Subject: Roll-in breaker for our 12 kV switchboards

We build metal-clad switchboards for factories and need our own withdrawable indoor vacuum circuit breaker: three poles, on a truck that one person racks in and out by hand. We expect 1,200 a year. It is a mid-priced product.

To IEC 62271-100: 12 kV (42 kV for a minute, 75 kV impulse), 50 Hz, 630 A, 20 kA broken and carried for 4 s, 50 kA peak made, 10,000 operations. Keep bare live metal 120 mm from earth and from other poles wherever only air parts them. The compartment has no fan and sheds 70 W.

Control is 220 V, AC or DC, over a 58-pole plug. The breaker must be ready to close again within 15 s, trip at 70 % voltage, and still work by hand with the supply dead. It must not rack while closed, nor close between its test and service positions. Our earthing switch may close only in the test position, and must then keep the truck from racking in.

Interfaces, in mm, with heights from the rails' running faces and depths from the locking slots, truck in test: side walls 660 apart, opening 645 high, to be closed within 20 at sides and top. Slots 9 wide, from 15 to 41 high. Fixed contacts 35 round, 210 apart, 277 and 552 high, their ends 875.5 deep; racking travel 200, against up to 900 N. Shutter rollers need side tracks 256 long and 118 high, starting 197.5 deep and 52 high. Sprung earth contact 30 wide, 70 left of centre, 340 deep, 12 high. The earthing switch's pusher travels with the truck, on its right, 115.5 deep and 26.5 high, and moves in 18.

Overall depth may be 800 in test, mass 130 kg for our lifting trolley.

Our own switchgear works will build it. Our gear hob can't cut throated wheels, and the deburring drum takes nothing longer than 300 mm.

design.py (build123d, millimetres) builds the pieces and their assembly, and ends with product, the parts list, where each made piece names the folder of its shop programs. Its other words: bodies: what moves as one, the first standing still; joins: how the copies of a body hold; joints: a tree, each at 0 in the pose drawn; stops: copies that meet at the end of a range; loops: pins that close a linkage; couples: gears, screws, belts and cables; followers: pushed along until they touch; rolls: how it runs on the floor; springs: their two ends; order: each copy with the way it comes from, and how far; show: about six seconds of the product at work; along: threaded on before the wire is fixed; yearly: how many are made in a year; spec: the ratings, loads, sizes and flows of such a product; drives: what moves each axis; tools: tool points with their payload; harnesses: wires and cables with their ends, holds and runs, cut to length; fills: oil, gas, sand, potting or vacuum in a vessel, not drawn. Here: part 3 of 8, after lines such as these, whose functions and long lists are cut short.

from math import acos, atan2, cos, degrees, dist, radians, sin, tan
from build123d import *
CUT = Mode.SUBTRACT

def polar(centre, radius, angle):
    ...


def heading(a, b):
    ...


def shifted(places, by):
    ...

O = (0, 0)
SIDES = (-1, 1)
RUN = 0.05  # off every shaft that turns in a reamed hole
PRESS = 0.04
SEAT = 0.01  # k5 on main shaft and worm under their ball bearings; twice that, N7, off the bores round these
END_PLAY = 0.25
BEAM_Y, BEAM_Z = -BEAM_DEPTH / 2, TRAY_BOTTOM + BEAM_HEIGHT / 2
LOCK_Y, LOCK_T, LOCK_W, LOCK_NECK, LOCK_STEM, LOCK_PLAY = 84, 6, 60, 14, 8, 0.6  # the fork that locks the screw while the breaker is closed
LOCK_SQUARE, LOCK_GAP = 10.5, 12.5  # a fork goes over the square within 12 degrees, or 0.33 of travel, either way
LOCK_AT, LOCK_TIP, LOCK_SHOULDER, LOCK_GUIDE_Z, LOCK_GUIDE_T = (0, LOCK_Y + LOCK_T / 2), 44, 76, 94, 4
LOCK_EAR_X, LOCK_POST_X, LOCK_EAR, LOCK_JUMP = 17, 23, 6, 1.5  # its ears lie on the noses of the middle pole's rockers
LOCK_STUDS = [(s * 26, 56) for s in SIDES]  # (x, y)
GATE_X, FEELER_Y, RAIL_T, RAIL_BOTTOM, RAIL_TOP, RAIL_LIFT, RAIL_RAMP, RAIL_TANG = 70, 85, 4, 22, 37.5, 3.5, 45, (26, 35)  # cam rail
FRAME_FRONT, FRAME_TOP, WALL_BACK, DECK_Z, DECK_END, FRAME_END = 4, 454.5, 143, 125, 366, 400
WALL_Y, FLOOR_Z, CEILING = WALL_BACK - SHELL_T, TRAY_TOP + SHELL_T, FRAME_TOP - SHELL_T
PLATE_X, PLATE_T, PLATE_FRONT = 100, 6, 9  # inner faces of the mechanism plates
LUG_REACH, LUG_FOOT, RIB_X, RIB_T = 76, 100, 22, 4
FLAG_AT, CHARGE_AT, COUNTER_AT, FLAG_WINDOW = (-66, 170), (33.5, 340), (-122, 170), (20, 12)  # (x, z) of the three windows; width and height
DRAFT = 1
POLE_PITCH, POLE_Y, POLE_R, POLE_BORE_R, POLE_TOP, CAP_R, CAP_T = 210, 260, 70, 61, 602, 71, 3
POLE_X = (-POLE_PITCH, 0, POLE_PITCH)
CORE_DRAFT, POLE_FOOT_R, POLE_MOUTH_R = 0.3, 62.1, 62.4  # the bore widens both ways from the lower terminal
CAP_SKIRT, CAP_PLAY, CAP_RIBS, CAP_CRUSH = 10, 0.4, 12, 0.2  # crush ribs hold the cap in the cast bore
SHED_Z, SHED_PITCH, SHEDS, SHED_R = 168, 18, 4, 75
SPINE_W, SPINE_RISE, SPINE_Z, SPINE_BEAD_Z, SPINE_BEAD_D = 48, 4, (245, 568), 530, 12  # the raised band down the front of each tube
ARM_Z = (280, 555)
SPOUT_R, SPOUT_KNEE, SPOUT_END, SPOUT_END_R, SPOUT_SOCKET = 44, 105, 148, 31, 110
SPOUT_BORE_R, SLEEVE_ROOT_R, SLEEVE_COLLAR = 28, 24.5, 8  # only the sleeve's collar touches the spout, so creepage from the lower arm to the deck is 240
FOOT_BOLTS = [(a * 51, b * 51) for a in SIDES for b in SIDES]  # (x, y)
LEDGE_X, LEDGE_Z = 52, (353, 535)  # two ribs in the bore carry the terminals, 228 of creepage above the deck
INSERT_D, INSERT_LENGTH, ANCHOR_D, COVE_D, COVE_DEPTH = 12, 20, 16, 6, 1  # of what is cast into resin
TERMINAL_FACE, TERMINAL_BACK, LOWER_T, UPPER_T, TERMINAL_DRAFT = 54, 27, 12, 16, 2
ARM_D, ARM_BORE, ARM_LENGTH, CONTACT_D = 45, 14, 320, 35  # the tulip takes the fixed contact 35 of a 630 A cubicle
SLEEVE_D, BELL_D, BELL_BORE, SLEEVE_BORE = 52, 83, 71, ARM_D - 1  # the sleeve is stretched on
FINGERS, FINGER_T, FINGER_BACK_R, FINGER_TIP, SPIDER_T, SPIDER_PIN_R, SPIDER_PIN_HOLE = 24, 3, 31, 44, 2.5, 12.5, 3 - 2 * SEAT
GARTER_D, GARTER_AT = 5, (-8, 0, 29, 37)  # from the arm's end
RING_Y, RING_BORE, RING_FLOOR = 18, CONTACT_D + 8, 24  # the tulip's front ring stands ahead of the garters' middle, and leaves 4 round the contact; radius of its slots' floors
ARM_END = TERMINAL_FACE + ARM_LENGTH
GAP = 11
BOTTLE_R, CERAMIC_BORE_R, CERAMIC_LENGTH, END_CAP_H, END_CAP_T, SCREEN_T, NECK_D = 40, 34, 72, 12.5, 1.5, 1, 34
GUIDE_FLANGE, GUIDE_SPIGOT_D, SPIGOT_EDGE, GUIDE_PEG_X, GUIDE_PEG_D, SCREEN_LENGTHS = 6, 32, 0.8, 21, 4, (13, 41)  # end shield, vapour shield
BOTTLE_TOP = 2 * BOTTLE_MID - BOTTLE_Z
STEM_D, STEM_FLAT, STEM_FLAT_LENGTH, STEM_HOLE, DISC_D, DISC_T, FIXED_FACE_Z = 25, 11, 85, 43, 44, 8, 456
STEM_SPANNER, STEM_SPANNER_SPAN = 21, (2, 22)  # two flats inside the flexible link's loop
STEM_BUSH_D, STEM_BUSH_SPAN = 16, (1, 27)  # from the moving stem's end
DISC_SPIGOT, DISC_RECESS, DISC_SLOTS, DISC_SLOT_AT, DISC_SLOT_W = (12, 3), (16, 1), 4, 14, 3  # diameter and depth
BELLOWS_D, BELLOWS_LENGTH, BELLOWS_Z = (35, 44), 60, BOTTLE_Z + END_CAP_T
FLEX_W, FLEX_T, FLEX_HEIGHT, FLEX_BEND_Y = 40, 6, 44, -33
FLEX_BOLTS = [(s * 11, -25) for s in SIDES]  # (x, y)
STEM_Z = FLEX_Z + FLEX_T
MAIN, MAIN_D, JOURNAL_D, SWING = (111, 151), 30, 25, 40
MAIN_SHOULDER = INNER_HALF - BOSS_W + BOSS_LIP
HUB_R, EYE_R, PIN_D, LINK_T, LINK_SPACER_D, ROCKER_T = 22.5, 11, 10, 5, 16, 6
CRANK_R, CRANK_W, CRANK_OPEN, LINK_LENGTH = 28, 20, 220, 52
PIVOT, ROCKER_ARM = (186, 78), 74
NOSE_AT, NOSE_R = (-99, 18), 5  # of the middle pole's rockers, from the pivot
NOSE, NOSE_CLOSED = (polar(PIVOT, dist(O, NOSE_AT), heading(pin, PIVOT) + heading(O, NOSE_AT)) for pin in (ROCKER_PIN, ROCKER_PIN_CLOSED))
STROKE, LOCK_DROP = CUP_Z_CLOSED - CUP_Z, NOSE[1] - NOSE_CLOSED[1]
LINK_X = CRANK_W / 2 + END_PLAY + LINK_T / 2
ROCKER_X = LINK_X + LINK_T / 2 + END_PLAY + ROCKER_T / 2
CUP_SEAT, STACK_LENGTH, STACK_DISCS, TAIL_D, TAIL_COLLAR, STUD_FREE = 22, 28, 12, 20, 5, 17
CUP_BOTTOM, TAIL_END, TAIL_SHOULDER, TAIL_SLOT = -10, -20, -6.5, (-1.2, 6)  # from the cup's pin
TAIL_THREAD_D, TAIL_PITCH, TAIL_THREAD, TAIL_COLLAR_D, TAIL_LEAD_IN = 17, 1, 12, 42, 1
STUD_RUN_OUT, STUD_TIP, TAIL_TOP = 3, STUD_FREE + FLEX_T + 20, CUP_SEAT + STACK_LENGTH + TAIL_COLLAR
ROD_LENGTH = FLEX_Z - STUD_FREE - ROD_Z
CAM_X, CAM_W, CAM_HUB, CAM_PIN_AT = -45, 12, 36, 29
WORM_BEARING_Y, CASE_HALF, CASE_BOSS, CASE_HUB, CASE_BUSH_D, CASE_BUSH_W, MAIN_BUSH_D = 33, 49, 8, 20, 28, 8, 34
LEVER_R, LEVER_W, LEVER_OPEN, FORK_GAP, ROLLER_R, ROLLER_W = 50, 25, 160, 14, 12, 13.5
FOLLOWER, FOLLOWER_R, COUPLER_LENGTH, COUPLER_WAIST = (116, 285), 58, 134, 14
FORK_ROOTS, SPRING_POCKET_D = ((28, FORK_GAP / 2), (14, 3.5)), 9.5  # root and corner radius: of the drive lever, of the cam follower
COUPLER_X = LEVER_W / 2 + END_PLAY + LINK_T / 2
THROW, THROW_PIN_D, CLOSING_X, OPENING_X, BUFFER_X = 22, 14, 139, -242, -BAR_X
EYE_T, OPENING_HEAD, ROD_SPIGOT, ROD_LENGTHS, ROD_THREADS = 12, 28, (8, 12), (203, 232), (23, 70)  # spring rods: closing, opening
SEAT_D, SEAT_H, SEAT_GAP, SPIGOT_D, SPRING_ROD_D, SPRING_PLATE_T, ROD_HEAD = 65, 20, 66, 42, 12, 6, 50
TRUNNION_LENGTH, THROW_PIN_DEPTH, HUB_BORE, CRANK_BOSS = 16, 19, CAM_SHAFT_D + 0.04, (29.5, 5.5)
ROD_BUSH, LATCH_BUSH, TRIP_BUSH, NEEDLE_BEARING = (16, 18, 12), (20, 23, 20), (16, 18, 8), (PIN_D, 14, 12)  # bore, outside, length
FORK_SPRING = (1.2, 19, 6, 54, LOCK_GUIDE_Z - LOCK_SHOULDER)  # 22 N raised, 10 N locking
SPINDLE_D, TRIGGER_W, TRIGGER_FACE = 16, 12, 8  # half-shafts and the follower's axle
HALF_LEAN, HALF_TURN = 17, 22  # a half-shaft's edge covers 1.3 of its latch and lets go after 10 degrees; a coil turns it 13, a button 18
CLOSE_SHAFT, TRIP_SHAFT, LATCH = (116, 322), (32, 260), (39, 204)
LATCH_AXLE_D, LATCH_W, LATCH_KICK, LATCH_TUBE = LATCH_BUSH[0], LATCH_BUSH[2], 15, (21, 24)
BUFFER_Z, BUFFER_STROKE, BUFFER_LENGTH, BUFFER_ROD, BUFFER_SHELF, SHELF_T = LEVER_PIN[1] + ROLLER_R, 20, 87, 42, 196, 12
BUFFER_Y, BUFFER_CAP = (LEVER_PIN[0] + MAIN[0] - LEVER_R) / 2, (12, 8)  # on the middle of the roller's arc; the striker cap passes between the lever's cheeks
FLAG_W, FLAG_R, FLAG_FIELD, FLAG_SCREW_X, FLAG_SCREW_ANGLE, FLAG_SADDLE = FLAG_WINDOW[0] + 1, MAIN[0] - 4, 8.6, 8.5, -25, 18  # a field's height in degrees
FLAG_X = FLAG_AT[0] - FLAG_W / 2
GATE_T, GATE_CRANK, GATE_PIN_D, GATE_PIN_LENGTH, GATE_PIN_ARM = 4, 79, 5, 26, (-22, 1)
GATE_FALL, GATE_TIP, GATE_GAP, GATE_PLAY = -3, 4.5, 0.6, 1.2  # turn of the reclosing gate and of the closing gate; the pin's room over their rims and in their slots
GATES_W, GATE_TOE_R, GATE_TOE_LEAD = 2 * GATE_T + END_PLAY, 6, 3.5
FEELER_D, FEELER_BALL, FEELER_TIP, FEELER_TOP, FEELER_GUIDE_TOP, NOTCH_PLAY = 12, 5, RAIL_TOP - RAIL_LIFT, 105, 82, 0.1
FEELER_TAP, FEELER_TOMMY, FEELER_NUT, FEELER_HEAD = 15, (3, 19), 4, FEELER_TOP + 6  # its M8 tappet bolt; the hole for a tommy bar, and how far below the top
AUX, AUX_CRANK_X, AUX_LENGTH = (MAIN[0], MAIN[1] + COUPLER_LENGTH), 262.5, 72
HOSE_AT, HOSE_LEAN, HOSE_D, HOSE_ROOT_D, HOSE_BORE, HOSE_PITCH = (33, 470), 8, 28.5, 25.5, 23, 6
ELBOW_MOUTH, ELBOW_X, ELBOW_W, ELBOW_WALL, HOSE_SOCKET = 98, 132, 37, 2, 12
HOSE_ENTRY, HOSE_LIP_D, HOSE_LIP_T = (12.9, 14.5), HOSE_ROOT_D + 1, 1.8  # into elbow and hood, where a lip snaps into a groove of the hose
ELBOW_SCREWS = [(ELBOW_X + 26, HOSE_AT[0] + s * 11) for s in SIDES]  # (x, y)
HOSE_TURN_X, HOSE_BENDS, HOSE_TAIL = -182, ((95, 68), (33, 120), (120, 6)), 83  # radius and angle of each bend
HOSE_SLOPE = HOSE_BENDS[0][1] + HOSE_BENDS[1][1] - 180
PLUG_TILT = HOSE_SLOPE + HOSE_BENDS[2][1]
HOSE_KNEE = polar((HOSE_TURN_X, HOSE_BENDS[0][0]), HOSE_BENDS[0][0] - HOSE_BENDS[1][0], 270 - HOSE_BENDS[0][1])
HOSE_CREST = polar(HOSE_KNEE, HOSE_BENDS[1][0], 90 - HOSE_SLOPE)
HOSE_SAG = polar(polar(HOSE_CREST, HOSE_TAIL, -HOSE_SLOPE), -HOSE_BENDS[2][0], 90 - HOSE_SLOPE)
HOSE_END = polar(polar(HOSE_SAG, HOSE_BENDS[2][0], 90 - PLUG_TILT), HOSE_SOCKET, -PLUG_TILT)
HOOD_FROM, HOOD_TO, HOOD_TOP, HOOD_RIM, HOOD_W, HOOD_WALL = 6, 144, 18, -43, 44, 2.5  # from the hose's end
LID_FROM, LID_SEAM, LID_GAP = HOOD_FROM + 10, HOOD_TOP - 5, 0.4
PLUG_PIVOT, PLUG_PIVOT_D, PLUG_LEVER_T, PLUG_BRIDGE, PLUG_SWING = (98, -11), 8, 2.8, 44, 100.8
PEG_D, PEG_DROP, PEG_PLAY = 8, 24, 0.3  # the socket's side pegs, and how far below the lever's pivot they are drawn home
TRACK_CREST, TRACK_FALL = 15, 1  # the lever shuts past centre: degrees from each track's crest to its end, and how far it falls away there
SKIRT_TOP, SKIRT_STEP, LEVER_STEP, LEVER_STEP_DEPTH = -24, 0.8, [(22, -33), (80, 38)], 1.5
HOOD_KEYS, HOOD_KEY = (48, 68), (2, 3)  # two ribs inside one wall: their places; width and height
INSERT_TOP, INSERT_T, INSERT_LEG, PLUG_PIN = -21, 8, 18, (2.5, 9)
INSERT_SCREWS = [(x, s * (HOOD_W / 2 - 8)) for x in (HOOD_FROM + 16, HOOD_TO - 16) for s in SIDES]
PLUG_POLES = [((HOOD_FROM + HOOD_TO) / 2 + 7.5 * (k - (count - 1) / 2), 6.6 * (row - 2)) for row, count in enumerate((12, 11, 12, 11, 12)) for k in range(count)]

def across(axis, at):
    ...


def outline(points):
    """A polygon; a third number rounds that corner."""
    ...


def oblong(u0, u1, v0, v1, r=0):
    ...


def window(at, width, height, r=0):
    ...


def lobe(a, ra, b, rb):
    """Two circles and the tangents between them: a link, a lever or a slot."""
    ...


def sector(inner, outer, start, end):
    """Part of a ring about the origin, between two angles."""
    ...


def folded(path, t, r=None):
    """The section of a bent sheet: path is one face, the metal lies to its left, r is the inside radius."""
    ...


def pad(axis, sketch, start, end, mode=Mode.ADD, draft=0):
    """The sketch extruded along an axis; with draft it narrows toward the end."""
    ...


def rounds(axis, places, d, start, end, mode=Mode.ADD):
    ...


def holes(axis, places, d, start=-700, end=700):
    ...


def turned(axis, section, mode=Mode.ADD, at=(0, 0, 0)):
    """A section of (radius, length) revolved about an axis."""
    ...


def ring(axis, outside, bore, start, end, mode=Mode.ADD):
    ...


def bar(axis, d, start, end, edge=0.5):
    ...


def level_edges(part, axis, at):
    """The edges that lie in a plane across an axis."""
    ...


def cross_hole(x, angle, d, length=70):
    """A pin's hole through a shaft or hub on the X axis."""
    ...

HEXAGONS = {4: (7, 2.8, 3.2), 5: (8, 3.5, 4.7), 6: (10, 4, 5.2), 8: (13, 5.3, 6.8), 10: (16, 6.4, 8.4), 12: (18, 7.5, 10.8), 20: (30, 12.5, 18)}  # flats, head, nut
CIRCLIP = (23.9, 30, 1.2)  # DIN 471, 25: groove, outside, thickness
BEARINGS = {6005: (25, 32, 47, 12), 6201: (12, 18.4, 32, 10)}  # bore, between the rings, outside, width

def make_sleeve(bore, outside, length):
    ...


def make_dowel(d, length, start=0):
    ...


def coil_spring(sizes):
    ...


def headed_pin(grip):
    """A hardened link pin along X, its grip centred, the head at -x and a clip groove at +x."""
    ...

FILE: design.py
# ======== Control plug

def make_hose():
    """Corrugated conduit, lying in XZ."""
    with BuildPart() as part:
        with BuildLine(Plane.XZ) as way:
            run = Line((ELBOW_MOUTH + HOSE_ENTRY[0], 0), (HOSE_TURN_X, 0))
            CenterArc((HOSE_TURN_X, HOSE_BENDS[0][0]), HOSE_BENDS[0][0], 270, -HOSE_BENDS[0][1])
            CenterArc(HOSE_KNEE, HOSE_BENDS[1][0], 270 - HOSE_BENDS[0][1], -HOSE_BENDS[1][1])
            Line(HOSE_CREST, polar(HOSE_CREST, HOSE_TAIL, -HOSE_SLOPE))
            CenterArc(HOSE_SAG, HOSE_BENDS[2][0], 90 - HOSE_SLOPE, -HOSE_BENDS[2][1])
            Line(polar(HOSE_END, -HOSE_SOCKET, -PLUG_TILT), polar(HOSE_END, HOSE_ENTRY[1], -PLUG_TILT))
        path = way.wire()
        with BuildSketch(Plane.YZ.offset((run @ 0).X)):
            Circle(HOSE_ROOT_D / 2)
            Circle(HOSE_BORE / 2, mode=CUT)
        sweep(path=path)
        count = round(path.length / HOSE_PITCH)
        spots = [(k + 0.5) / count for k in range(count)]
        with BuildSketch(*[Plane(path @ s, (0, 1, 0), path % s) for s in spots]):
            Circle(HOSE_D / 2)
            Circle(HOSE_BORE / 2 + 0.8, mode=CUT)
        extrude(amount=HOSE_PITCH * 0.3, both=True)
    return part.part


def elbow_body(wall=0, front=0):
    """The elbow's outside, or the room within walls of these thicknesses."""
    foot, mouth, r = FRAME_TOP - HOSE_AT[1], ELBOW_MOUTH - ELBOW_X + front, ELBOW_W / 2 - wall
    with BuildPart(mode=Mode.PRIVATE) as body:
        pad("Z", oblong(mouth, r + 0.2, -r - 0.2, r + 0.2), foot, r, draft=DRAFT / 2)
        fillet(body.faces().sort_by(Axis.Z)[-1].edges().sort_by(Axis.X)[-1], 16 - wall)
        fillet([e for e in body.edges() if abs(e.center().Y) > r - 1 and e.center().Z > foot + 1 and e.center().X > mouth + 1], 8 - wall)
        fillet([e for e in body.faces().sort_by(Axis.X)[0].edges() if e.center().Z > foot + 1], 0.8)
    return body.part


def make_hose_elbow():
    """About the point where the hose's axis turns down into the roof."""
    foot, r = FRAME_TOP - HOSE_AT[1], ELBOW_W / 2 - 0.5
    with BuildPart() as part:
        add(elbow_body())
        pad("Z", oblong(0, 33, -r, r, 4), foot, foot + ELBOW_WALL, draft=DRAFT)
        add(elbow_body(ELBOW_WALL, HOSE_LIP_T), mode=CUT)
        holes("X", [O], HOSE_LIP_D, -ELBOW_X, 0)
        holes("Z", shifted(ELBOW_SCREWS, (-ELBOW_X, -HOSE_AT[0])), 4.5)
    return part.part


def hood_body():
    with BuildPart(mode=Mode.PRIVATE) as body:
        pad("Z", oblong(HOOD_FROM, HOOD_TO, -HOOD_W / 2, HOOD_W / 2, 4), HOOD_RIM, HOOD_TOP, draft=DRAFT)
        fillet(body.faces().sort_by(Axis.Z)[-1].edges(), 3)
    return body.part


def skirted_hood():
    """The hood's sides step out toward its rim."""
    half = HOOD_W / 2 + SKIRT_STEP
    with BuildPart(mode=Mode.PRIVATE) as body:
        pad("Z", oblong(HOOD_FROM + 5, HOOD_TO - 5, -half, half, 2), HOOD_RIM, SKIRT_TOP, draft=DRAFT)
        chamfer(body.faces().sort_by(Axis.Z)[-1].edges(), 0.6)
        add(hood_body())
    return body.part


def hose_socket(mode):
    lip, r = HOSE_ENTRY[1] - HOSE_PITCH - HOSE_LIP_T / 2, HOSE_D / 2
    turned("X", [(0, -HOSE_SOCKET), (r + 0.25, -HOSE_SOCKET), (r + 0.05, lip, 0.4), (HOSE_LIP_D / 2, lip), (HOSE_LIP_D / 2 - 0.05, lip + HOOD_WALL), (0, lip + HOOD_WALL)], mode)


def rim_notches(mode):
    """One in each end of the hood's rim, and in each side a slot for the socket's peg, whose edges lean 4 degrees."""
    peg, reach = (PLUG_PIVOT[0], PLUG_PIVOT[1] - PEG_DROP), 2 * HOOD_TO
    rounds("X", [(0, HOOD_RIM - 9)], 30, -reach, reach, mode)
    pad("Y", lobe((peg[0], HOOD_RIM - PEG_D), PEG_D / 2 + 5 * PEG_PLAY, peg, PEG_D / 2 + PEG_PLAY), -reach, reach, mode)


def hood_room():
    half = HOOD_W / 2 - HOOD_WALL
    with BuildPart(mode=Mode.PRIVATE) as room:
        pad("Z", oblong(HOOD_FROM + HOOD_WALL, HOOD_TO - HOOD_WALL, -half, half, 2.2), HOOD_RIM, HOOD_TOP - HOOD_WALL, draft=DRAFT)
        fillet(room.faces().sort_by(Axis.Z)[-1].edges(), 0.8)
    return room.part


def hood_moulding():
    """The insert is drawn up against four pads, two of which carry the lever's pivots."""
    half, collar = HOOD_W / 2, HOSE_D / 2 + HOOD_WALL
    with BuildPart(mode=Mode.PRIVATE) as part:
        add(skirted_hood())
        turned("X", [(0, -HOSE_SOCKET), (collar, -HOSE_SOCKET, 1), (collar + 0.3, HOOD_FROM + HOOD_WALL), (0, HOOD_FROM + HOOD_WALL)])
        add(hood_room(), mode=CUT)
        pad("Z", oblong(LID_FROM, HOOD_TO, -half, half), LID_SEAM, HOOD_TOP, CUT, -DRAFT)
        for s in SIDES:
            for x, wide in ((PLUG_PIVOT[0], 16), (LID_FROM + 22, 2)):
                pad("Z", window((x, s * (half - 3.6)), wide, 3.6, 0.6), LID_SEAM, INSERT_TOP, draft=DRAFT / 2)
        upright = [edge for edge in part.edges() if abs(edge.center().Z - (LID_SEAM + INSERT_TOP) / 2) < 0.01]
        fillet([edge for edge in upright if abs(edge.center().Y) > half - HOOD_WALL - 1], 0.7)
        hose_socket(CUT)
        rim_notches(CUT)
        for x in HOOD_KEYS:  # they bar a plug that is turned round
            pad("Z", window((x, half - HOOD_WALL - HOOD_KEY[1] / 2 + 0.25), HOOD_KEY[0] + 0.5, HOOD_KEY[1] + 1.5, 0.7), LID_SEAM, HOOD_RIM, draft=DRAFT / 2)
    return part.part


def make_plug_lid():
    """It comes off to wire the insert, whose screws go into its bosses."""
    ceiling = HOOD_TOP - HOOD_WALL
    with BuildPart() as part:
        add(hood_body())
        add(hood_room(), mode=CUT)
        pad("Z", oblong(LID_FROM + LID_GAP, HOOD_TO + 5, -HOOD_W, HOOD_W), LID_SEAM, HOOD_TOP + 1, Mode.INTERSECT, DRAFT)
        for x, y in INSERT_SCREWS:
            turned("Z", [(1.3, ceiling + 1), (4.6, ceiling + 1), (4.6, ceiling), (3.6, ceiling, 0.8), (3.4, INSERT_TOP + INSERT_LEG), (1.45, INSERT_TOP + INSERT_LEG)], at=(x, y, 0))
    return part.part


def make_plug_hood():
    with BuildPart() as part:
        add(hood_moulding())
        holes("Y", [PLUG_PIVOT], PLUG_PIVOT_D - PRESS)
    return part.part


def make_plug_insert():
    """58 pins in five rows, which end 5 inside the hood's rim; the cubicle's live side has the sockets."""
    half, middle = HOOD_W / 2, (HOOD_FROM + HOOD_TO) / 2
    with BuildPart() as part:
        pad("Z", oblong(HOOD_FROM + 3, HOOD_TO - 3, 3 - half, half - 3, 2), -4, 0)
        pad("Z", window((middle, 0), 92, HOOD_W - 8, 2), -INSERT_T, 0)
        rounds("Z", INSERT_SCREWS, 6.6, 0, INSERT_LEG)
        holes("Z", INSERT_SCREWS, 3.8)
        rounds("Z", PLUG_POLES, PLUG_PIN[0], -INSERT_T - PLUG_PIN[1], -INSERT_T)
        for x in HOOD_KEYS:
            pad("Z", window((x, half - HOOD_WALL), HOOD_KEY[0] + 0.6, 2 * HOOD_KEY[1] + 1.6), -INSERT_T, 0, CUT)
    return part.part


def make_plug_lever():
    """About its pivot; the curved slots draw the plug onto the socket's pegs and end past centre, so that a pull on the plug holds the lever shut."""
    inner, low = HOOD_W / 2 + SKIRT_STEP + 0.9, -50  # the cheeks spread toward their hooks
    outer, rest = inner + PLUG_LEVER_T, HOOD_TOP - PLUG_PIVOT[1]
    crest, slot = polar(O, PEG_DROP, -90 - TRACK_CREST), PEG_D + PEG_PLAY
    with BuildPart() as part:
        pad("Y", outline([(-16, -24), (-26, -6, 14), (-18, 14, 14), (28, 19, 8), (38, rest), (38, PLUG_BRIDGE + PLUG_LEVER_T, 2.8), (72, PLUG_BRIDGE + PLUG_LEVER_T, 2.8), (74, -31, 3), (0, -31)]), -outer, outer)
        rounds("Y", [(0, -26)], 44, -outer, outer)
        pad("Z", oblong(-40, 80, -outer, outer), low, -low, Mode.INTERSECT, DRAFT)
        for start, end, top in ((-40, 80, rest), (-40, 39.7, PLUG_BRIDGE), (39.4, 80, PLUG_BRIDGE)):
            pad("Z", oblong(start, end, -inner, inner), low, top, CUT, DRAFT)
        behind_rib = part.edges().filter_by_position(Axis.X, 40, 70)
        fillet([edge for edge in behind_rib if abs(edge.center().Y) < inner and rest + 1 < edge.center().Z < PLUG_BRIDGE + 1], 0.6)
        for s in SIDES:  # behind the arm each cheek steps in
            pad("Y", outline([*LEVER_STEP, (LEVER_STEP[1][0], LEVER_STEP[0][1])]), s * (outer + 1), s * (outer - LEVER_STEP_DEPTH), CUT, 5 * DRAFT)
        holes("Y", [O], PLUG_PIVOT_D + 0.2)
        with BuildSketch(Plane.XZ):
            with BuildLine():
                track = ThreePointArc(crest, (-17, -20), (-30, -6))
            SlotArc(track, slot)
            add(lobe(crest, slot / 2, (0, -PEG_DROP - TRACK_FALL), slot / 2))
        extrude(amount=outer, both=True, mode=CUT)
    return part.part


def make_lever_pivot():
    """Its knurled half is pressed into the hood."""
    return make_dowel(PLUG_PIVOT_D, 10)


# ======== Poles

def anchor(d, start=0, way=1):
    """The section of an end that is cast in; a cove and a knurl key it in the resin."""
    end = start + way * INSERT_LENGTH
    with BuildSketch() as sketch:
        add(outline([(0, start), (d / 2, start), (d / 2, end, d / 6), (0, end)]))
        with Locations(((d + COVE_D) / 2 - COVE_DEPTH, (start + end) / 2)):
            Circle(COVE_D / 2, mode=CUT)
    return sketch.sketch


POLE_INSERTS = [((x, y, 0), 1) for x, y in FOOT_BOLTS] + [((s * LEDGE_X, 0, z - DECK_Z), way) for z, way in zip(LEDGE_Z, (1, -1)) for s in SIDES]  # mouth, way


def pole_spine():
    """Thickens the wall that faces the earthed frame."""
    face, half = -POLE_R - SPINE_RISE, SPINE_W / 2
    with BuildPart(mode=Mode.PRIVATE) as spine:
        pad("Y", oblong(-half, half, SPINE_Z[0] - DECK_Z, SPINE_Z[1] - DECK_Z, 8), -POLE_BORE_R, face)
        fillet(spine.faces().sort_by(Axis.Y)[0].edges(), 5)
        turned("X", [(0, -half - 1), (SPINE_BEAD_D / 2, -half - 1, 5), (SPINE_BEAD_D / 2, half + 1, 5), (0, half + 1)], at=(0, face + 3.5, SPINE_BEAD_Z - DECK_Z))
    return spine.part

def make_pole_tube():
    """From its foot on the deck."""
    top, low, high = POLE_TOP - CAP_T - DECK_Z, LEDGE_Z[0] - DECK_Z, LEDGE_Z[1] - DECK_Z
    sheds = [(r, SHED_Z - DECK_Z + k * SHED_PITCH + z, f) for k in range(SHEDS) for r, z, f in ((POLE_R, -7, 2), (SHED_R, -3, 3.5), (SHED_R, 3, 3.5), (POLE_R, 7, 2))]
    with BuildPart() as part:
        turned("Z", [O, (POLE_R, 0), *sheds, (POLE_R, top), (0, top)])
        for z in ARM_Z:
            turned("Y", [O, (SPOUT_R, 0), (SPOUT_R, SPOUT_KNEE, 40), (SPOUT_END_R, SPOUT_END, 3), (0, SPOUT_END)], at=(0, 0, z - DECK_Z))
        add(pole_spine())
        for left, right in zip(FOOT_BOLTS, FOOT_BOLTS[2:]):
            pad("Z", lobe(left, 12, right, 12), 0, INSERT_LENGTH + 4)
        turned("Z", [O, (POLE_FOOT_R, 0), (POLE_BORE_R, low), (POLE_MOUTH_R, top), (0, top)], CUT)
        for s in SIDES:
            rib = [(s * (LEDGE_X - 11), -11, 8), (s * (POLE_BORE_R + 4), -15), (s * (POLE_BORE_R + 4), 15), (s * (LEDGE_X - 11), 11, 8)]
            pad("Z", outline(rib), low, high, draft=CORE_DRAFT)
        for z in ARM_Z:
            turned("Y", [O, (SPOUT_BORE_R - 0.8, 0), (SPOUT_BORE_R, SPOUT_END), (0, SPOUT_END)], CUT, (0, 0, z - DECK_Z))
        for mouth, way in POLE_INSERTS:
            turned("Z", anchor(INSERT_D, 0, way), CUT, mouth)
    return part.part


def make_cast_in_insert():
    with BuildPart() as part:
        turned("Z", anchor(INSERT_D))
        holes("Z", [O], 8, 0, INSERT_LENGTH - 2.5)
    return part.part


def make_pole_cap():
    skirt, crest = POLE_MOUTH_R - CAP_PLAY, POLE_MOUTH_R + CAP_CRUSH
    with BuildPart() as part:
        turned("Z", [O, (skirt - 2.2, 0, 0.8), (skirt - 2, -CAP_SKIRT), (skirt - 0.2, -CAP_SKIRT), (skirt, 0, CAP_PLAY), (CAP_R, 0), (CAP_R, CAP_T, 2), (0, CAP_T)])
        for k in range(CAP_RIBS):
            turned("Z", [O, (1.2, 0), (1.1, 3 - CAP_SKIRT), (0.2, 0.5 - CAP_SKIRT), (0, 0.5 - CAP_SKIRT)], at=(*polar(O, crest - 1.2, (k + 0.5) * 360 / CAP_RIBS), 0))
        with BuildSketch():  # warm air leaves here
            with PolarLocations(42, 12):
                SlotOverall(20, 4)
        extrude(amount=CAP_T, mode=CUT)
    return part.part


def terminal_casting(t, arm, stock=0):
    """A plate that lies on both ribs, on z = 0, and a post for the arm at the height arm; with stock, as it leaves the die."""
    way, ear, lean = (1 if arm > 0 else -1), LEDGE_X + 8, tan(radians(TERMINAL_DRAFT))
    top, taper = arm + way * ARM_D / 2, lean * (abs(arm) + ARM_D / 2)
    front = TERMINAL_FACE + 1 + taper
    plate = [(22, -36, 8), (ear, -9, 4), (ear, 9, 4), (22, TERMINAL_BACK + 4)]
    with BuildPart(mode=Mode.PRIVATE) as part:
        pad("Y", outline([(-23, 0), (23, 0), (23 - taper, top, 19), (taper - 23, top, 19)]), TERMINAL_BACK - 1, front + 1)
        pad("X", outline([(TERMINAL_BACK, 0), (front, 0), (front - taper, top), (TERMINAL_BACK + taper, top)]), -ear, ear, Mode.INTERSECT)
        fillet([edge for edge in part.faces().sort_by(Axis.Y)[0].edges() if abs(edge.center().Z) > 1], 3)
        pad("Z", outline(plate + [(-p[0], *p[1:]) for p in plate[::-1]]), 0, way * t, draft=TERMINAL_DRAFT)
        pad("X", outline([(TERMINAL_BACK - 3, way * (t - 0.5)), (TERMINAL_BACK + 2, way * (t - 0.5)), (TERMINAL_BACK + 2, way * (t + 4.5))]), -19, 19)
        if stock:
            extrude(part.faces().filter_by(Plane.XY).sort_by(Axis.Z, reverse=way < 0)[0], stock)
        else:
            split(bisect_by=across("Y", TERMINAL_FACE))
    return part.part


def make_upper_terminal():
    arm = ARM_Z[1] - LEDGE_Z[1]
    with BuildPart() as part:
        add(terminal_casting(UPPER_T, arm))
        holes("Z", [(s * LEDGE_X, 0) for s in SIDES], 9)
        holes("Z", [O], 13)
        holes("Y", [(0, arm)], 12, TERMINAL_BACK, TERMINAL_FACE)
    return part.part


def make_lower_terminal():
    arm = ARM_Z[0] - LEDGE_Z[0]
    with BuildPart() as part:
        add(terminal_casting(LOWER_T, arm))
        holes("Z", [(s * LEDGE_X, 0) for s in SIDES], 9)
        holes("Z", [O], GUIDE_SPIGOT_D)
        chamfer(level_edges(part, "Z", 0).sort_by_distance((0, 0, 0))[0], SPIGOT_EDGE)
        holes("Z", [(s * GUIDE_PEG_X, 0) for s in SIDES], GUIDE_PEG_D)
        holes("Z", FLEX_BOLTS, 8)
        holes("Y", [(0, arm)], 12)
    return part.part


def make_flexible_link():
    """Copper foils 40 x 6 in all, welded solid at both ends."""
    r = FLEX_HEIGHT / 2
    with BuildPart() as part:
        pad("X", lobe((FLEX_BEND_Y, r), r, (40, r), r), -FLEX_W / 2, FLEX_W / 2)
        pad("X", lobe((FLEX_BEND_Y, r), r - FLEX_T, (40, r), r - FLEX_T), -FLEX_W / 2, FLEX_W / 2, CUT)
        pad("X", outline([(18, 0), (70, 0), (70, FLEX_HEIGHT), (-16, FLEX_HEIGHT), (-16, r), (18, r)]), -FLEX_W / 2, FLEX_W / 2, CUT)
        holes("Z", [O], 13)
        holes("Z", FLEX_BOLTS, 9, r, FLEX_HEIGHT)
    return part.part


def make_contact_arm():
    """Along Y, back from its end."""
    with BuildPart() as part:
        turned("Y", [(ARM_BORE / 2, -ARM_LENGTH), (ARM_D / 2, -ARM_LENGTH, 1), (ARM_D / 2, -24, 2), (CONTACT_D / 2, -19, 1), (CONTACT_D / 2, 0, 1), (ARM_BORE / 2, 0)])
        holes("Y", [(SPIDER_PIN_R, 0)], SPIDER_PIN_HOLE, SPIDER_T - 9, 0)
    return part.part


def make_arm_sleeve():
    """Its collar steadies the arm in the spout's mouth, and its bell shrouds the tulip."""
    root, mouth, r, bell, lip = SPOUT_SOCKET - ARM_END, SPOUT_END - ARM_END, SLEEVE_D / 2, BELL_D / 2, FINGER_TIP + 2
    collar = [(SLEEVE_ROOT_R, mouth - SLEEVE_COLLAR, 1), (SPOUT_BORE_R - 0.25, mouth - SLEEVE_COLLAR, 1.5), (SPOUT_BORE_R - 0.25, mouth, 0.8), (r, mouth, 0.8)]
    with BuildPart() as part:
        turned("Y", [(SLEEVE_BORE / 2, root), (SLEEVE_ROOT_R, root), *collar, (r, -25, 6), (bell, -8, 16), (bell, 28, 30), (bell - 4.5, lip, 1), (BELL_BORE / 2, lip),
                     (BELL_BORE / 2 - 0.5, -12, 5), (ARM_D / 2 + 2, -22), (SLEEVE_BORE / 2, -26)])
    return part.part


def finger_corners():
    """(y, radius): one heel bears on the arm, the other on the cubicle's contact, which spreads it by 0.75 and lifts it off the front ring."""
    heel, back, r = CONTACT_D / 2, FINGER_BACK_R, GARTER_D / 2
    grooves = [corner for y in GARTER_AT[::-1] for corner in ((y + r, back), (y + r, back - r, r), (y - r, back - r, r), (y - r, back))]
    seat = [(RING_Y - 0.15, heel + 4), (RING_Y - 0.15, RING_FLOOR), (RING_Y + SPIDER_T + 0.15, RING_FLOOR), (RING_Y + SPIDER_T + 0.15, heel + 4)]
    return [(-13, heel, 2), (-4, heel, 2), (-2, heel + 1.5), (0, heel + 1.5), (0, heel + 4), (SPIDER_T + 0.1, heel + 4), (SPIDER_T + 0.1, heel + 2), (5.5, heel + 2),
            (8.5, heel + 4, 2), *seat, (23, heel + 4, 2), (27, heel - 0.75, 4), (38, heel - 0.75, 4), (FINGER_TIP, heel + 4, 2), (FINGER_TIP, back, 3), *grooves, (-13, back, 1)]


def make_tulip_finger():
    with BuildPart() as part:
        pad("X", outline(finger_corners()), -FINGER_T / 2, FINGER_T / 2)
    return part.part


def finger_comb(bore, floor):
    with BuildSketch() as comb:
        Circle(floor + 6)
        Circle(bore / 2, mode=CUT)
        with PolarLocations(floor + 5, FINGERS):
            Rectangle(10, FINGER_T + 0.2, mode=CUT)
    return comb.sketch


def make_tulip_spider():
    with BuildPart() as part:
        pad("Z", finger_comb(12.5, CONTACT_D / 2 + 4), 0, SPIDER_T)
        holes("Z", [(SPIDER_PIN_R, 0)], SPIDER_PIN_HOLE)
    return part.part


def make_tulip_ring():
    """Captive in the fingers' notches. Off the fixed contact each finger lies on it with 39 N, and with 10 N on the arm."""
    with BuildPart() as part:
        pad("Z", finger_comb(RING_BORE, RING_FLOOR), 0, SPIDER_T)
    return part.part


def make_garter_spring():
    """It pulls with 47 N, so each pair presses every finger on with 25 N."""
    with BuildPart() as part:
        Torus(FINGER_BACK_R, GARTER_D / 2 - 0.02)
    return part.part


# ---- Vacuum interrupter

def make_ceramic():
    with BuildPart() as part:
        ring("Z", 2 * BOTTLE_R, 2 * CERAMIC_BORE_R, 0, CERAMIC_LENGTH)
        chamfer(part.edges().filter_by(GeomType.CIRCLE), 0.5)
    return part.part


END_CAP_PATH = [(NECK_D / 2, 0), (28, 0), (32, END_CAP_H - END_CAP_T), (BOTTLE_R, END_CAP_H - END_CAP_T)]
BELLOWS_SHIELD_PATH = [(STEM_D / 2, 0), (24, 0), (24, -10)]
# Flanged sleeves keep metal vapour off the ceramic; their free ends are turned in.
# Their soft copper flanges make the seals, each between two faces that shrink alike: alumina and Kovar, or alumina and alumina.
END_SHIELD_PATH, VAPOUR_SHIELD_PATH = ([(CERAMIC_BORE_R - 7, z), (CERAMIC_BORE_R - 3, z), (CERAMIC_BORE_R - 3, 0), (BOTTLE_R, 0)] for z in SCREEN_LENGTHS)


def drawn_cup(path, t):
    with BuildPart() as part:
        turned("Z", folded(path, t, 2 * t))
    return part.part


def make_end_cap():
    return drawn_cup(END_CAP_PATH, END_CAP_T)


def make_end_shield():
    return drawn_cup(END_SHIELD_PATH, SCREEN_T)


def make_vapour_shield():
    return drawn_cup(VAPOUR_SHIELD_PATH, SCREEN_T)


def make_bellows_shield():
    return drawn_cup(BELLOWS_SHIELD_PATH, SCREEN_T)


def make_bellows():
    return make_sleeve(*BELLOWS_D, BELLOWS_LENGTH)


def slotted_disc(hand):
    """From its face. The two discs are of opposite hands, so that face to face their slots lie on each other and drive the arc round the rim."""
    with BuildPart() as part:
        turned("Z", [O, (DISC_D / 2, 0, 2.5), (DISC_D / 2, DISC_T, 1.5), (0, DISC_T)])
        holes("Z", [O], DISC_RECESS[0], 0, DISC_RECESS[1])
        holes("Z", [O], DISC_SPIGOT[0], DISC_T - DISC_SPIGOT[1], DISC_T)
        with BuildSketch():
            with PolarLocations(0, DISC_SLOTS):
                with Locations((DISC_D / 4 + DISC_SLOT_W, DISC_SLOT_AT)):
                    SlotCenterToCenter(DISC_D / 2, DISC_SLOT_W)
        extrude(amount=DISC_T, mode=CUT)
        if hand < 0:
            mirror(about=Plane.XZ, mode=Mode.REPLACE)
    return part.part


def make_contact_disc():
    return slotted_disc(1)


def make_moving_disc():
    return slotted_disc(-1)


def make_fixed_stem():
    """Down from the upper terminal."""
    cap, disc = BOTTLE_TOP - LEDGE_Z[1], FIXED_FACE_Z + DISC_T - LEDGE_Z[1]
    with BuildPart() as part:
        turned("Z", [O, (22, 0, 1), (22, cap), (NECK_D / 2, cap), (NECK_D / 2, cap - 4, 1), (STEM_D / 2, cap - 8, 2), (STEM_D / 2, disc), (0, disc)])
        rounds("Z", [O], DISC_SPIGOT[0], disc - DISC_SPIGOT[1], disc)
        holes("Z", [O], 12, -STEM_HOLE, 0)
    return part.part


def make_moving_stem():
    """Up from the flexible link. The long flat runs in the guide; by the two short ones a crowfoot holds the stem against the stud nut's 30 N m, at 49 MPa."""
    collar, disc = BELLOWS_Z + BELLOWS_LENGTH + SCREEN_T - STEM_Z, FIXED_FACE_Z - GAP - DISC_T - STEM_Z
    with BuildPart() as part:
        turned("Z", [O, (STEM_D / 2, 0, 0.5), (STEM_D / 2, collar), (16, collar), (16, collar + 5, 1), (STEM_D / 2, collar + 9, 2), (STEM_D / 2, disc), (0, disc)])
        rounds("Z", [O], DISC_SPIGOT[0], disc, disc + DISC_SPIGOT[1])
        pad("Z", oblong(STEM_FLAT, STEM_D, -STEM_D, STEM_D), 0, STEM_FLAT_LENGTH, CUT)
        for s in SIDES:
            pad("Z", oblong(-STEM_D, STEM_D, s * STEM_SPANNER / 2, s * STEM_D), *STEM_SPANNER_SPAN, CUT)
        holes("Z", [O], STEM_BUSH_D, 0, STEM_BUSH_SPAN[1])
    return part.part


def make_stem_bush():
    """Brazed into the moving stem, which leaves the furnace too soft for a thread. Stud nut and stem bolt take 30 N m: 52 MPa on the silvered copper."""
    with BuildPart() as part:
        ring("Z", STEM_BUSH_D - RUN, 12, *STEM_BUSH_SPAN)
    return part.part


def make_stem_guide():
    """Four ribs centre the interrupter; two pegs in the terminal and the flat in its bore keep the stem from turning."""
    peg = GUIDE_PEG_D / 2 - RUN
    spigot, foot, top, bore = GUIDE_SPIGOT_D / 2 - RUN, 1 - LOWER_T, 24, STEM_D / 2 + 0.1
    with BuildPart() as part:
        turned("Z", [(0, foot), (spigot - 0.3, foot, 0.5), (spigot, -3), (spigot, 0, SPIGOT_EDGE), (24, 0), (23.9, GUIDE_FLANGE - 1), (21.5, GUIDE_FLANGE - 1), (21.4, 3, 1), (15.2, 3, 1), (15, top, 0.5), (0, top)])
        for s in SIDES:
            turned("Z", [O, (peg, 0), (peg - 0.1, -5, 0.5), (0, -5)], at=(s * GUIDE_PEG_X, 0, 0))
        for size in ((NECK_D, 2), (2, NECK_D)):
            pad("Z", window(O, *size), 3, 12, draft=2 * DRAFT)
        turned("Z", [(0, foot), (bore + 0.35, foot), (bore, top), (0, top)], CUT)
        pad("Z", oblong(STEM_FLAT + 0.1, bore + 0.3, -6.2, 6.2), top, 13, draft=DRAFT / 2)
    return part.part


# ---- Pull rod and pole linkage

def make_pull_rod():
    sheds = [(r, z + rise, f) for z in range(24, 124, 24) for r, rise, f in ((15, -5, 3), (26, -2, 1.5), (26, 2, 1.5), (15, 5, 3))]
    with BuildPart() as part:
        turned("Z", [O, (18, 0), (18, 12, 3), *sheds, (18, 132, 3), (18, ROD_LENGTH, 3), (0, ROD_LENGTH)])
        turned("Z", anchor(ANCHOR_D), CUT)
        turned("Z", anchor(ANCHOR_D, ROD_LENGTH, -1), CUT)
    return part.part


def make_rod_stud():
    """Screwed into the moving stem to a gauge on the bench; two crowfeet, one on each side of the pull rod, hold the stem and tighten the nut on the flexible link.
    The stem bolt goes in afterwards, so until then the interrupter turns with its stem and the bellows bears no torque."""
    with BuildPart() as part:
        turned("Z", anchor(ANCHOR_D, 0, -1))
        bar("Z", 12, -1, STUD_TIP, 1)
    return part.part


def make_rod_tail():
    """From the pin, which rises in the slot while the contact spring is squeezed."""
    collar, rim, r, end = CUP_SEAT + STACK_LENGTH, TAIL_COLLAR_D / 2, (TAIL_D - RUN) / 2, TAIL_THREAD_D / 2
    with BuildPart() as part:
        turned("Z", [(0, TAIL_END), (end - 0.8, TAIL_END), (end, TAIL_END + 0.8), (end, TAIL_SHOULDER), (r, TAIL_SHOULDER, 0.5), (r, collar),
                     (rim - TAIL_LEAD_IN, collar), (rim, collar + TAIL_LEAD_IN), (rim, TAIL_TOP, 1), (0, TAIL_TOP)])
        turned("Z", anchor(ANCHOR_D, TAIL_TOP))
        pad("X", lobe((0, TAIL_SLOT[0]), PIN_D / 2, (0, TAIL_SLOT[1]), PIN_D / 2), -TAIL_D, TAIL_D, CUT)
    return part.part


def make_spring_cup():
    with BuildPart() as part:
        turned("Z", [(TAIL_D / 2, CUP_BOTTOM), (15, CUP_BOTTOM, 1), (15, CUP_SEAT - 5, 1), (21, CUP_SEAT - 5), (21, CUP_SEAT), (TAIL_D / 2, CUP_SEAT)])
        holes("X", [O], PIN_D)
    return part.part


def make_contact_spring():
    """Twelve discs 40 x 20.4 x 1.5 in series: 1200 N as the contacts touch, 2000 N closed."""
    step = STACK_LENGTH / STACK_DISCS
    cone = step - 1.5
    with BuildPart() as part:
        ring("Z", 40, 20.4, 0, STACK_LENGTH)
        for k in range(STACK_DISCS + 1):
            mouth, apex = (20, 11) if k % 2 else (10.2, 19.2)
            turned("Z", [(mouth, k * step - cone), (mouth, k * step + cone), (apex, k * step)], CUT)
    return part.part


def rocker_arms():
    for s in SIDES:
        pad("X", lobe(O, 17, (s * ROCKER_ARM, 0), EYE_R + 1), -ROCKER_T / 2, ROCKER_T / 2)
    holes("X", [O, (-ROCKER_ARM, 0)], PIN_D)
    pad("X", lobe((ROCKER_ARM - 0.5, 0), PIN_D / 2, (ROCKER_ARM + 1, 0), PIN_D / 2), -ROCKER_T, ROCKER_T, CUT)


def make_rocker():
    with BuildPart() as part:
        rocker_arms()
    return part.part


def make_locking_rocker():
    """Of the middle pole; its nose lifts the locking fork as the breaker opens."""
    with BuildPart() as part:
        pad("X", lobe((-ROCKER_ARM, 0), EYE_R, NOSE_AT, NOSE_R), -ROCKER_T / 2, ROCKER_T / 2)
        rocker_arms()
    return part.part


def make_pole_link():
    with BuildPart() as part:
        pad("X", lobe(O, EYE_R, (LINK_LENGTH, 0), EYE_R), -LINK_T / 2, LINK_T / 2)
        holes("X", [O, (LINK_LENGTH, 0)], PIN_D)
    return part.part


def make_link_spacer():
    return make_sleeve(PIN_D + 0.2, LINK_SPACER_D, CRANK_W)


CRANK_GRIP, ROCKER_GRIP, PIVOT_GRIP = 2 * LINK_X + LINK_T + END_PLAY, 2 * ROCKER_X + ROCKER_T + END_PLAY, 2 * (RIB_X + RIB_T) + END_PLAY
ROLLER_GRIP, FORK_GRIP, PROP_GRIP = 2 * COUPLER_X + LINK_T + END_PLAY, CRANK_W + LINK_T + 2 * END_PLAY, LATCH_W + END_PLAY


def make_crank_pin():
    return headed_pin(CRANK_GRIP)


def make_rocker_pin():
    return headed_pin(ROCKER_GRIP)


def make_pivot_pin():
    return headed_pin(PIVOT_GRIP)


def make_roller_pin():
    return headed_pin(ROLLER_GRIP)


def make_fork_pin():
    return headed_pin(FORK_GRIP)


def make_prop_pin():
    return headed_pin(PROP_GRIP)


# ======== Main shaft

FLAG_ANGLE = heading(MAIN, (0, FLAG_AT[1]))
MAIN_CLIP_X = MAIN_SHOULDER + BEARINGS[6005][3]
CRANKS = [(x, CRANK_OPEN) for x in POLE_X] + [(AUX_CRANK_X, LEVER_OPEN), (GATE_X, GATE_CRANK)]  # (x, angle); each is pinned square to its arm
LEVERS = [(x, LEVER_OPEN) for x in (CAM_X, BUFFER_X, OPENING_X)]


def make_main_shaft():
    with BuildPart() as part:
        bar("X", MAIN_D - RUN, -MAIN_SHOULDER, MAIN_SHOULDER)
        bar("X", JOURNAL_D + SEAT, -MAIN_CLIP_X - 3.5, MAIN_CLIP_X + 3.5)
        for s in SIDES:
            ring("X", MAIN_D, CIRCLIP[0], s * MAIN_CLIP_X, s * (MAIN_CLIP_X + CIRCLIP[2] + 0.1), CUT)
        for x, angle in CRANKS + LEVERS:
            cross_hole(x, angle - 90, 8)
        cross_hole(FLAG_X + FLAG_SCREW_X, FLAG_ANGLE - FLAG_SCREW_ANGLE, 5)
    return part.part


def make_pole_crank():
    with BuildPart() as part:
        pad("X", lobe(O, HUB_R, (CRANK_R, 0), EYE_R), -CRANK_W / 2, CRANK_W / 2)
        holes("X", [O], MAIN_D)
        holes("X", [(CRANK_R, 0)], PIN_D)
        cross_hole(0, 90, 8)
    return part.part


def fork(hub_r, bore, reach, root):
    pad("X", lobe(O, hub_r, (reach, 0), EYE_R), -LEVER_W / 2, LEVER_W / 2)
    pad("Z", oblong(-FORK_GAP / 2, FORK_GAP / 2, root[0], reach + 20, root[1]), -hub_r, hub_r, CUT)
    holes("X", [O], bore)
    holes("X", [(reach, 0)], PIN_D)


def make_drive_lever():
    with BuildPart() as part:
        fork(HUB_R, MAIN_D, LEVER_R, FORK_ROOTS[0])
        cross_hole(0, 90, 8)
    return part.part


def make_cam_follower():
    with BuildPart() as part:
        fork(14, SPINDLE_D, FOLLOWER_R, FORK_ROOTS[1])
    return part.part


def make_roller():
    with BuildPart() as part:
        bar("X", 2 * ROLLER_R, -ROLLER_W / 2, ROLLER_W / 2)
        holes("X", [O], NEEDLE_BEARING[1] - 2 * SEAT)
    return part.part


def make_coupler():
    """Its waist clears the latch axle."""
    eyes = [O, (COUPLER_LENGTH, 0)]
    with BuildPart() as part:
        with BuildSketch(Plane.YZ) as plan:
            add(oblong(0, COUPLER_LENGTH, -COUPLER_WAIST / 2, COUPLER_WAIST / 2))
            with Locations(*eyes):
                Circle(EYE_R)
            fillet([corner for corner in plan.vertices() if abs(corner.Y) > 1], 10)
        extrude(amount=LINK_T / 2, both=True)
        holes("X", eyes, PIN_D)
    return part.part


def make_position_flag():
    """Its screw lies along Y. The rim has two raised fields: one stands behind the window while the contacts are open, the other while they are closed."""
    inner, fields = FLAG_R - 3.4, (FLAG_SCREW_ANGLE - SWING, FLAG_SCREW_ANGLE)
    with BuildPart() as part:
        pad("X", outline([(u, s * v) for s in SIDES for u, v in ((10, 11), (12, 13), (FLAG_SADDLE, 5.5))[::-s]]), 0, FLAG_SCREW_X + 5, draft=DRAFT)
        pad("X", Rot(0, 0, FLAG_SCREW_ANGLE) * outline([(10, -7), (inner + 1, -7), (inner + 1, 7), (10, 14)]), 0, 3)
        pad("X", sector(inner, FLAG_R, fields[0] - FLAG_FIELD / 2, fields[1] + FLAG_FIELD / 2), 0, FLAG_W, draft=DRAFT / 2)
        pad("X", sector(FLAG_R - 0.8, FLAG_R + 2, fields[0] + FLAG_FIELD / 2, fields[1] - FLAG_FIELD / 2), FLAG_W, 0, CUT, DRAFT / 2)
        holes("X", [O], MAIN_D - RUN)
        cross_hole(FLAG_SCREW_X, 0, 5.5, 44)
    return part.part


def make_flanged_bush():
    seat = (MAIN_BUSH_D + PRESS) / 2
    with BuildPart() as part:
        turned("Z", [(MAIN_D / 2, -10), (seat, -10), (seat, 0), (21, 0), (21, 2), (MAIN_D / 2, 2)])
    return part.part


def make_buffer_body():
    """M20 x 1.5; its nose stops the striker cap, and with it the main shaft. It takes 27 J of a trip, and holds the contacts' mean opening speed to 1.2 m/s."""
    with BuildPart() as part:
        bar("Z", 20, 0, BUFFER_LENGTH, 1)
        holes("Z", [O], 6.1, 0, BUFFER_ROD)
    return part.part


def make_buffer_plunger():
    """The roller stays within 1.5 of the middle of its hardened cap."""
    d, high = BUFFER_CAP
    with BuildPart() as part:
        bar("Z", d, 0, high)
        bar("Z", 6, high - 1, high + BUFFER_ROD)
    return part.part


def make_locking_fork():
    """As the breaker closes its spring drives it over a square of the racking screw; the straight jaws then reach 5 past the square's bearing corner.
    25 N m on the crank put 3.1 kN on each jaw and 290 MPa into the bridge between them."""
    gap, ear, neck, stem = LOCK_GAP / 2, NOSE[1] + NOSE_R, LOCK_NECK / 2, LOCK_STEM / 2
    throat, step, top = BEAM_Z + gap + 0.75 + LOCK_DROP, LOCK_GUIDE_Z - LOCK_JUMP, LOCK_GUIDE_Z + LOCK_GUIDE_T + LOCK_DROP + 1
    jaw = [(gap, throat, 1), (gap, LOCK_TIP + 1), (gap + 1, LOCK_TIP), (LOCK_W / 2, LOCK_TIP, 3)]
    post = [(LOCK_W / 2, ear + LOCK_EAR, 3), (LOCK_EAR_X, ear + LOCK_EAR, 2), (LOCK_EAR_X, ear), (LOCK_POST_X, ear, 1), (LOCK_POST_X, LOCK_SHOULDER, 2)]
    half = [*jaw, *post, (neck, LOCK_SHOULDER, 0.5), (neck, step), (stem, step, 0.5), (stem, top, 1)]
    with BuildPart() as part:
        pad("Y", outline(half + [(-p[0], *p[1:]) for p in half[::-1]]), LOCK_Y, LOCK_Y + LOCK_T)
    return part.part


def make_fork_spring():
    return coil_spring(FORK_SPRING)


def make_fork_guide():
    """Seats the fork's spring. With the slot in the floor it takes the crank's torque off the fork, and it stops the fork's jump as the breaker opens."""
    web, end, half, waist = LOCK_Y - 12, LOCK_Y + 2 * LOCK_T, FORK_SPRING[1] / 2, LOCK_SHOULDER - 4
    with BuildPart() as part:
        pad("X", folded([(LOCK_STUDS[0][1] - 10, FLOOR_Z), (web, FLOOR_Z), (web, LOCK_GUIDE_Z), (end, LOCK_GUIDE_Z)], LOCK_GUIDE_T), -34, 34)
        for s in SIDES:
            pad("Y", oblong(s * half, s * LOCK_W, waist, DECK_Z, 5), 0, end, CUT)  # its head passes between the pole links
        pad("Z", window(LOCK_AT, LOCK_STEM + 2 * LOCK_PLAY, LOCK_T + 2 * LOCK_PLAY), LOCK_GUIDE_Z, LOCK_GUIDE_Z + LOCK_GUIDE_T, CUT)
        holes("Z", LOCK_STUDS, 6.6)
    return part.part


def make_feeler():
    """From its ball end, which rides on the cam rail. Its tappet bolt is set until the closing gate's slot stands under the trigger's pin, and locked."""
    top, r = FEELER_TOP - FEELER_TIP, FEELER_D / 2 - RUN
    with BuildPart() as part:
        turned("Z", [O, (r, 0, FEELER_BALL), (r, top, 0.5), (0, top)])
        holes("Z", [O], 8, top - FEELER_TAP, top)
        holes("Y", [(0, top - FEELER_TOMMY[1])], FEELER_TOMMY[0])
    return part.part


GATE_PIN = shifted([GATE_PIN_ARM], CLOSE_SHAFT)[0]


def gate(foot):
    """Swings on the latch axle, and leans back by its weight. The close trigger's pin must find the slots of both gates."""
    pressed = polar(CLOSE_SHAFT, dist(O, GATE_PIN_ARM), heading(O, GATE_PIN_ARM) + HALF_TURN + 3)
    pin, pressed = shifted([GATE_PIN, pressed], (-LATCH[0], -LATCH[1]))
    rim, way, slot = dist(O, pin) - GATE_PIN_D / 2 - GATE_GAP, heading(O, pin), GATE_PIN_D / 2 + GATE_PLAY
    head = [(*polar(O, rim, way + 4.3), 1), polar(O, rim, way - 1), (*polar(O, rim, way - 7.2), 1)]
    pad("X", outline([(-20, -2, 30), *head, *foot]), -GATE_T / 2, GATE_T / 2)
    pad("X", lobe(pin, slot, pressed, slot), -GATE_T, GATE_T, CUT)
    holes("X", [O], LATCH_AXLE_D)


def make_closing_gate():
    """Its toe lies on the feeler, which tips it forward as soon as the truck leaves an end of its travel."""
    y, z, r = FEELER_Y - GATE_TOE_LEAD - LATCH[0], FEELER_HEAD + HEXAGONS[8][1] - LATCH[1], GATE_TOE_R
    with BuildPart() as part:
        gate([(17, 5, 20), (24, z + 18, 6), (y + r, z + 18, 4), (y + r, z, r), (y - r, z, r), (y - r, z + r + 2, 2), (10, z + r + 2, 8)])
    return part.part


def make_reclosing_gate():
    """Its arm lies on a crank of the main shaft, which lets it fall back while the breaker is closed."""
    (nose,) = shifted([polar(MAIN, CRANK_R, GATE_CRANK)], (-LATCH[0], EYE_R - LATCH[1]))
    with BuildPart() as part:
        gate([(16, nose[1] + 20, 6), (nose[0] + 8, nose[1] + 10, 4), (nose[0] + 8, nose[1], 4), (24, nose[1], 6), (-12, -22, 8)])
    return part.part


# ======== Closing and opening springs

def make_spring_seat():
    """Swivels on two dowels."""
    with BuildPart() as part:
        turned("Z", [(0, -SEAT_H / 2), (SEAT_D / 2, -SEAT_H / 2, 1), (SEAT_D / 2, SEAT_H / 2, 1), (SPIGOT_D / 2, SEAT_H / 2), (SPIGOT_D / 2, SEAT_H / 2 + 6, 2), (0, SEAT_H / 2 + 6)])
        holes("Z", [O], SPRING_ROD_D + 0.2)
        for s in SIDES:
            holes("X", [O], PIN_D - 2 * SEAT, s * (SEAT_GAP / 2 + PLATE_T - TRUNNION_LENGTH - 1), s * SEAT_D)
    return part.part


def make_spring_plate():
    with BuildPart() as part:
        turned("Z", [(0, SPRING_PLATE_T), (30, SPRING_PLATE_T, 1), (30, 0), (SPIGOT_D / 2, 0), (SPIGOT_D / 2, -6, 2), (0, -6)])
        holes("Z", [O], SPRING_ROD_D + 0.2)
    return part.part

def rod_eye(eye_r, bore, head):
    """The eye is on the X axis; the rod is screwed into its upper end."""
    with BuildPart() as part:
        pad("X", lobe(O, eye_r, (0, head), 10), -EYE_T / 2, EYE_T / 2)
        split(bisect_by=Plane.XY.offset(head), keep=Keep.BOTTOM)
        holes("X", [O], bore)
        holes("Z", [O], ROD_SPIGOT[0], head - ROD_SPIGOT[1] - 6, head)
    return part.part


def make_closing_eye():
    return rod_eye(16, ROD_BUSH[1], ROD_HEAD)


def make_opening_eye():
    return rod_eye(EYE_R + 1, PIN_D, OPENING_HEAD)


def spring_rod(length):
    """From its shoulder on the eye; the M8 end is thread-locked."""
    r, spigot, tip = SPRING_ROD_D / 2, ROD_SPIGOT[0] / 2, -ROD_SPIGOT[1]
    with BuildPart() as part:
        turned("Z", [(0, tip), (spigot - 1, tip), (spigot, tip + 1), (spigot, -2.5), (spigot - 0.9, -2.5), (spigot - 0.9, 0), (r, 0), (r, length - 1.2), (r - 1.2, length), (0, length)])
    return part.part


def make_closing_rod():
    return spring_rod(ROD_LENGTHS[0])


def make_opening_rod():
    return spring_rod(ROD_LENGTHS[1])
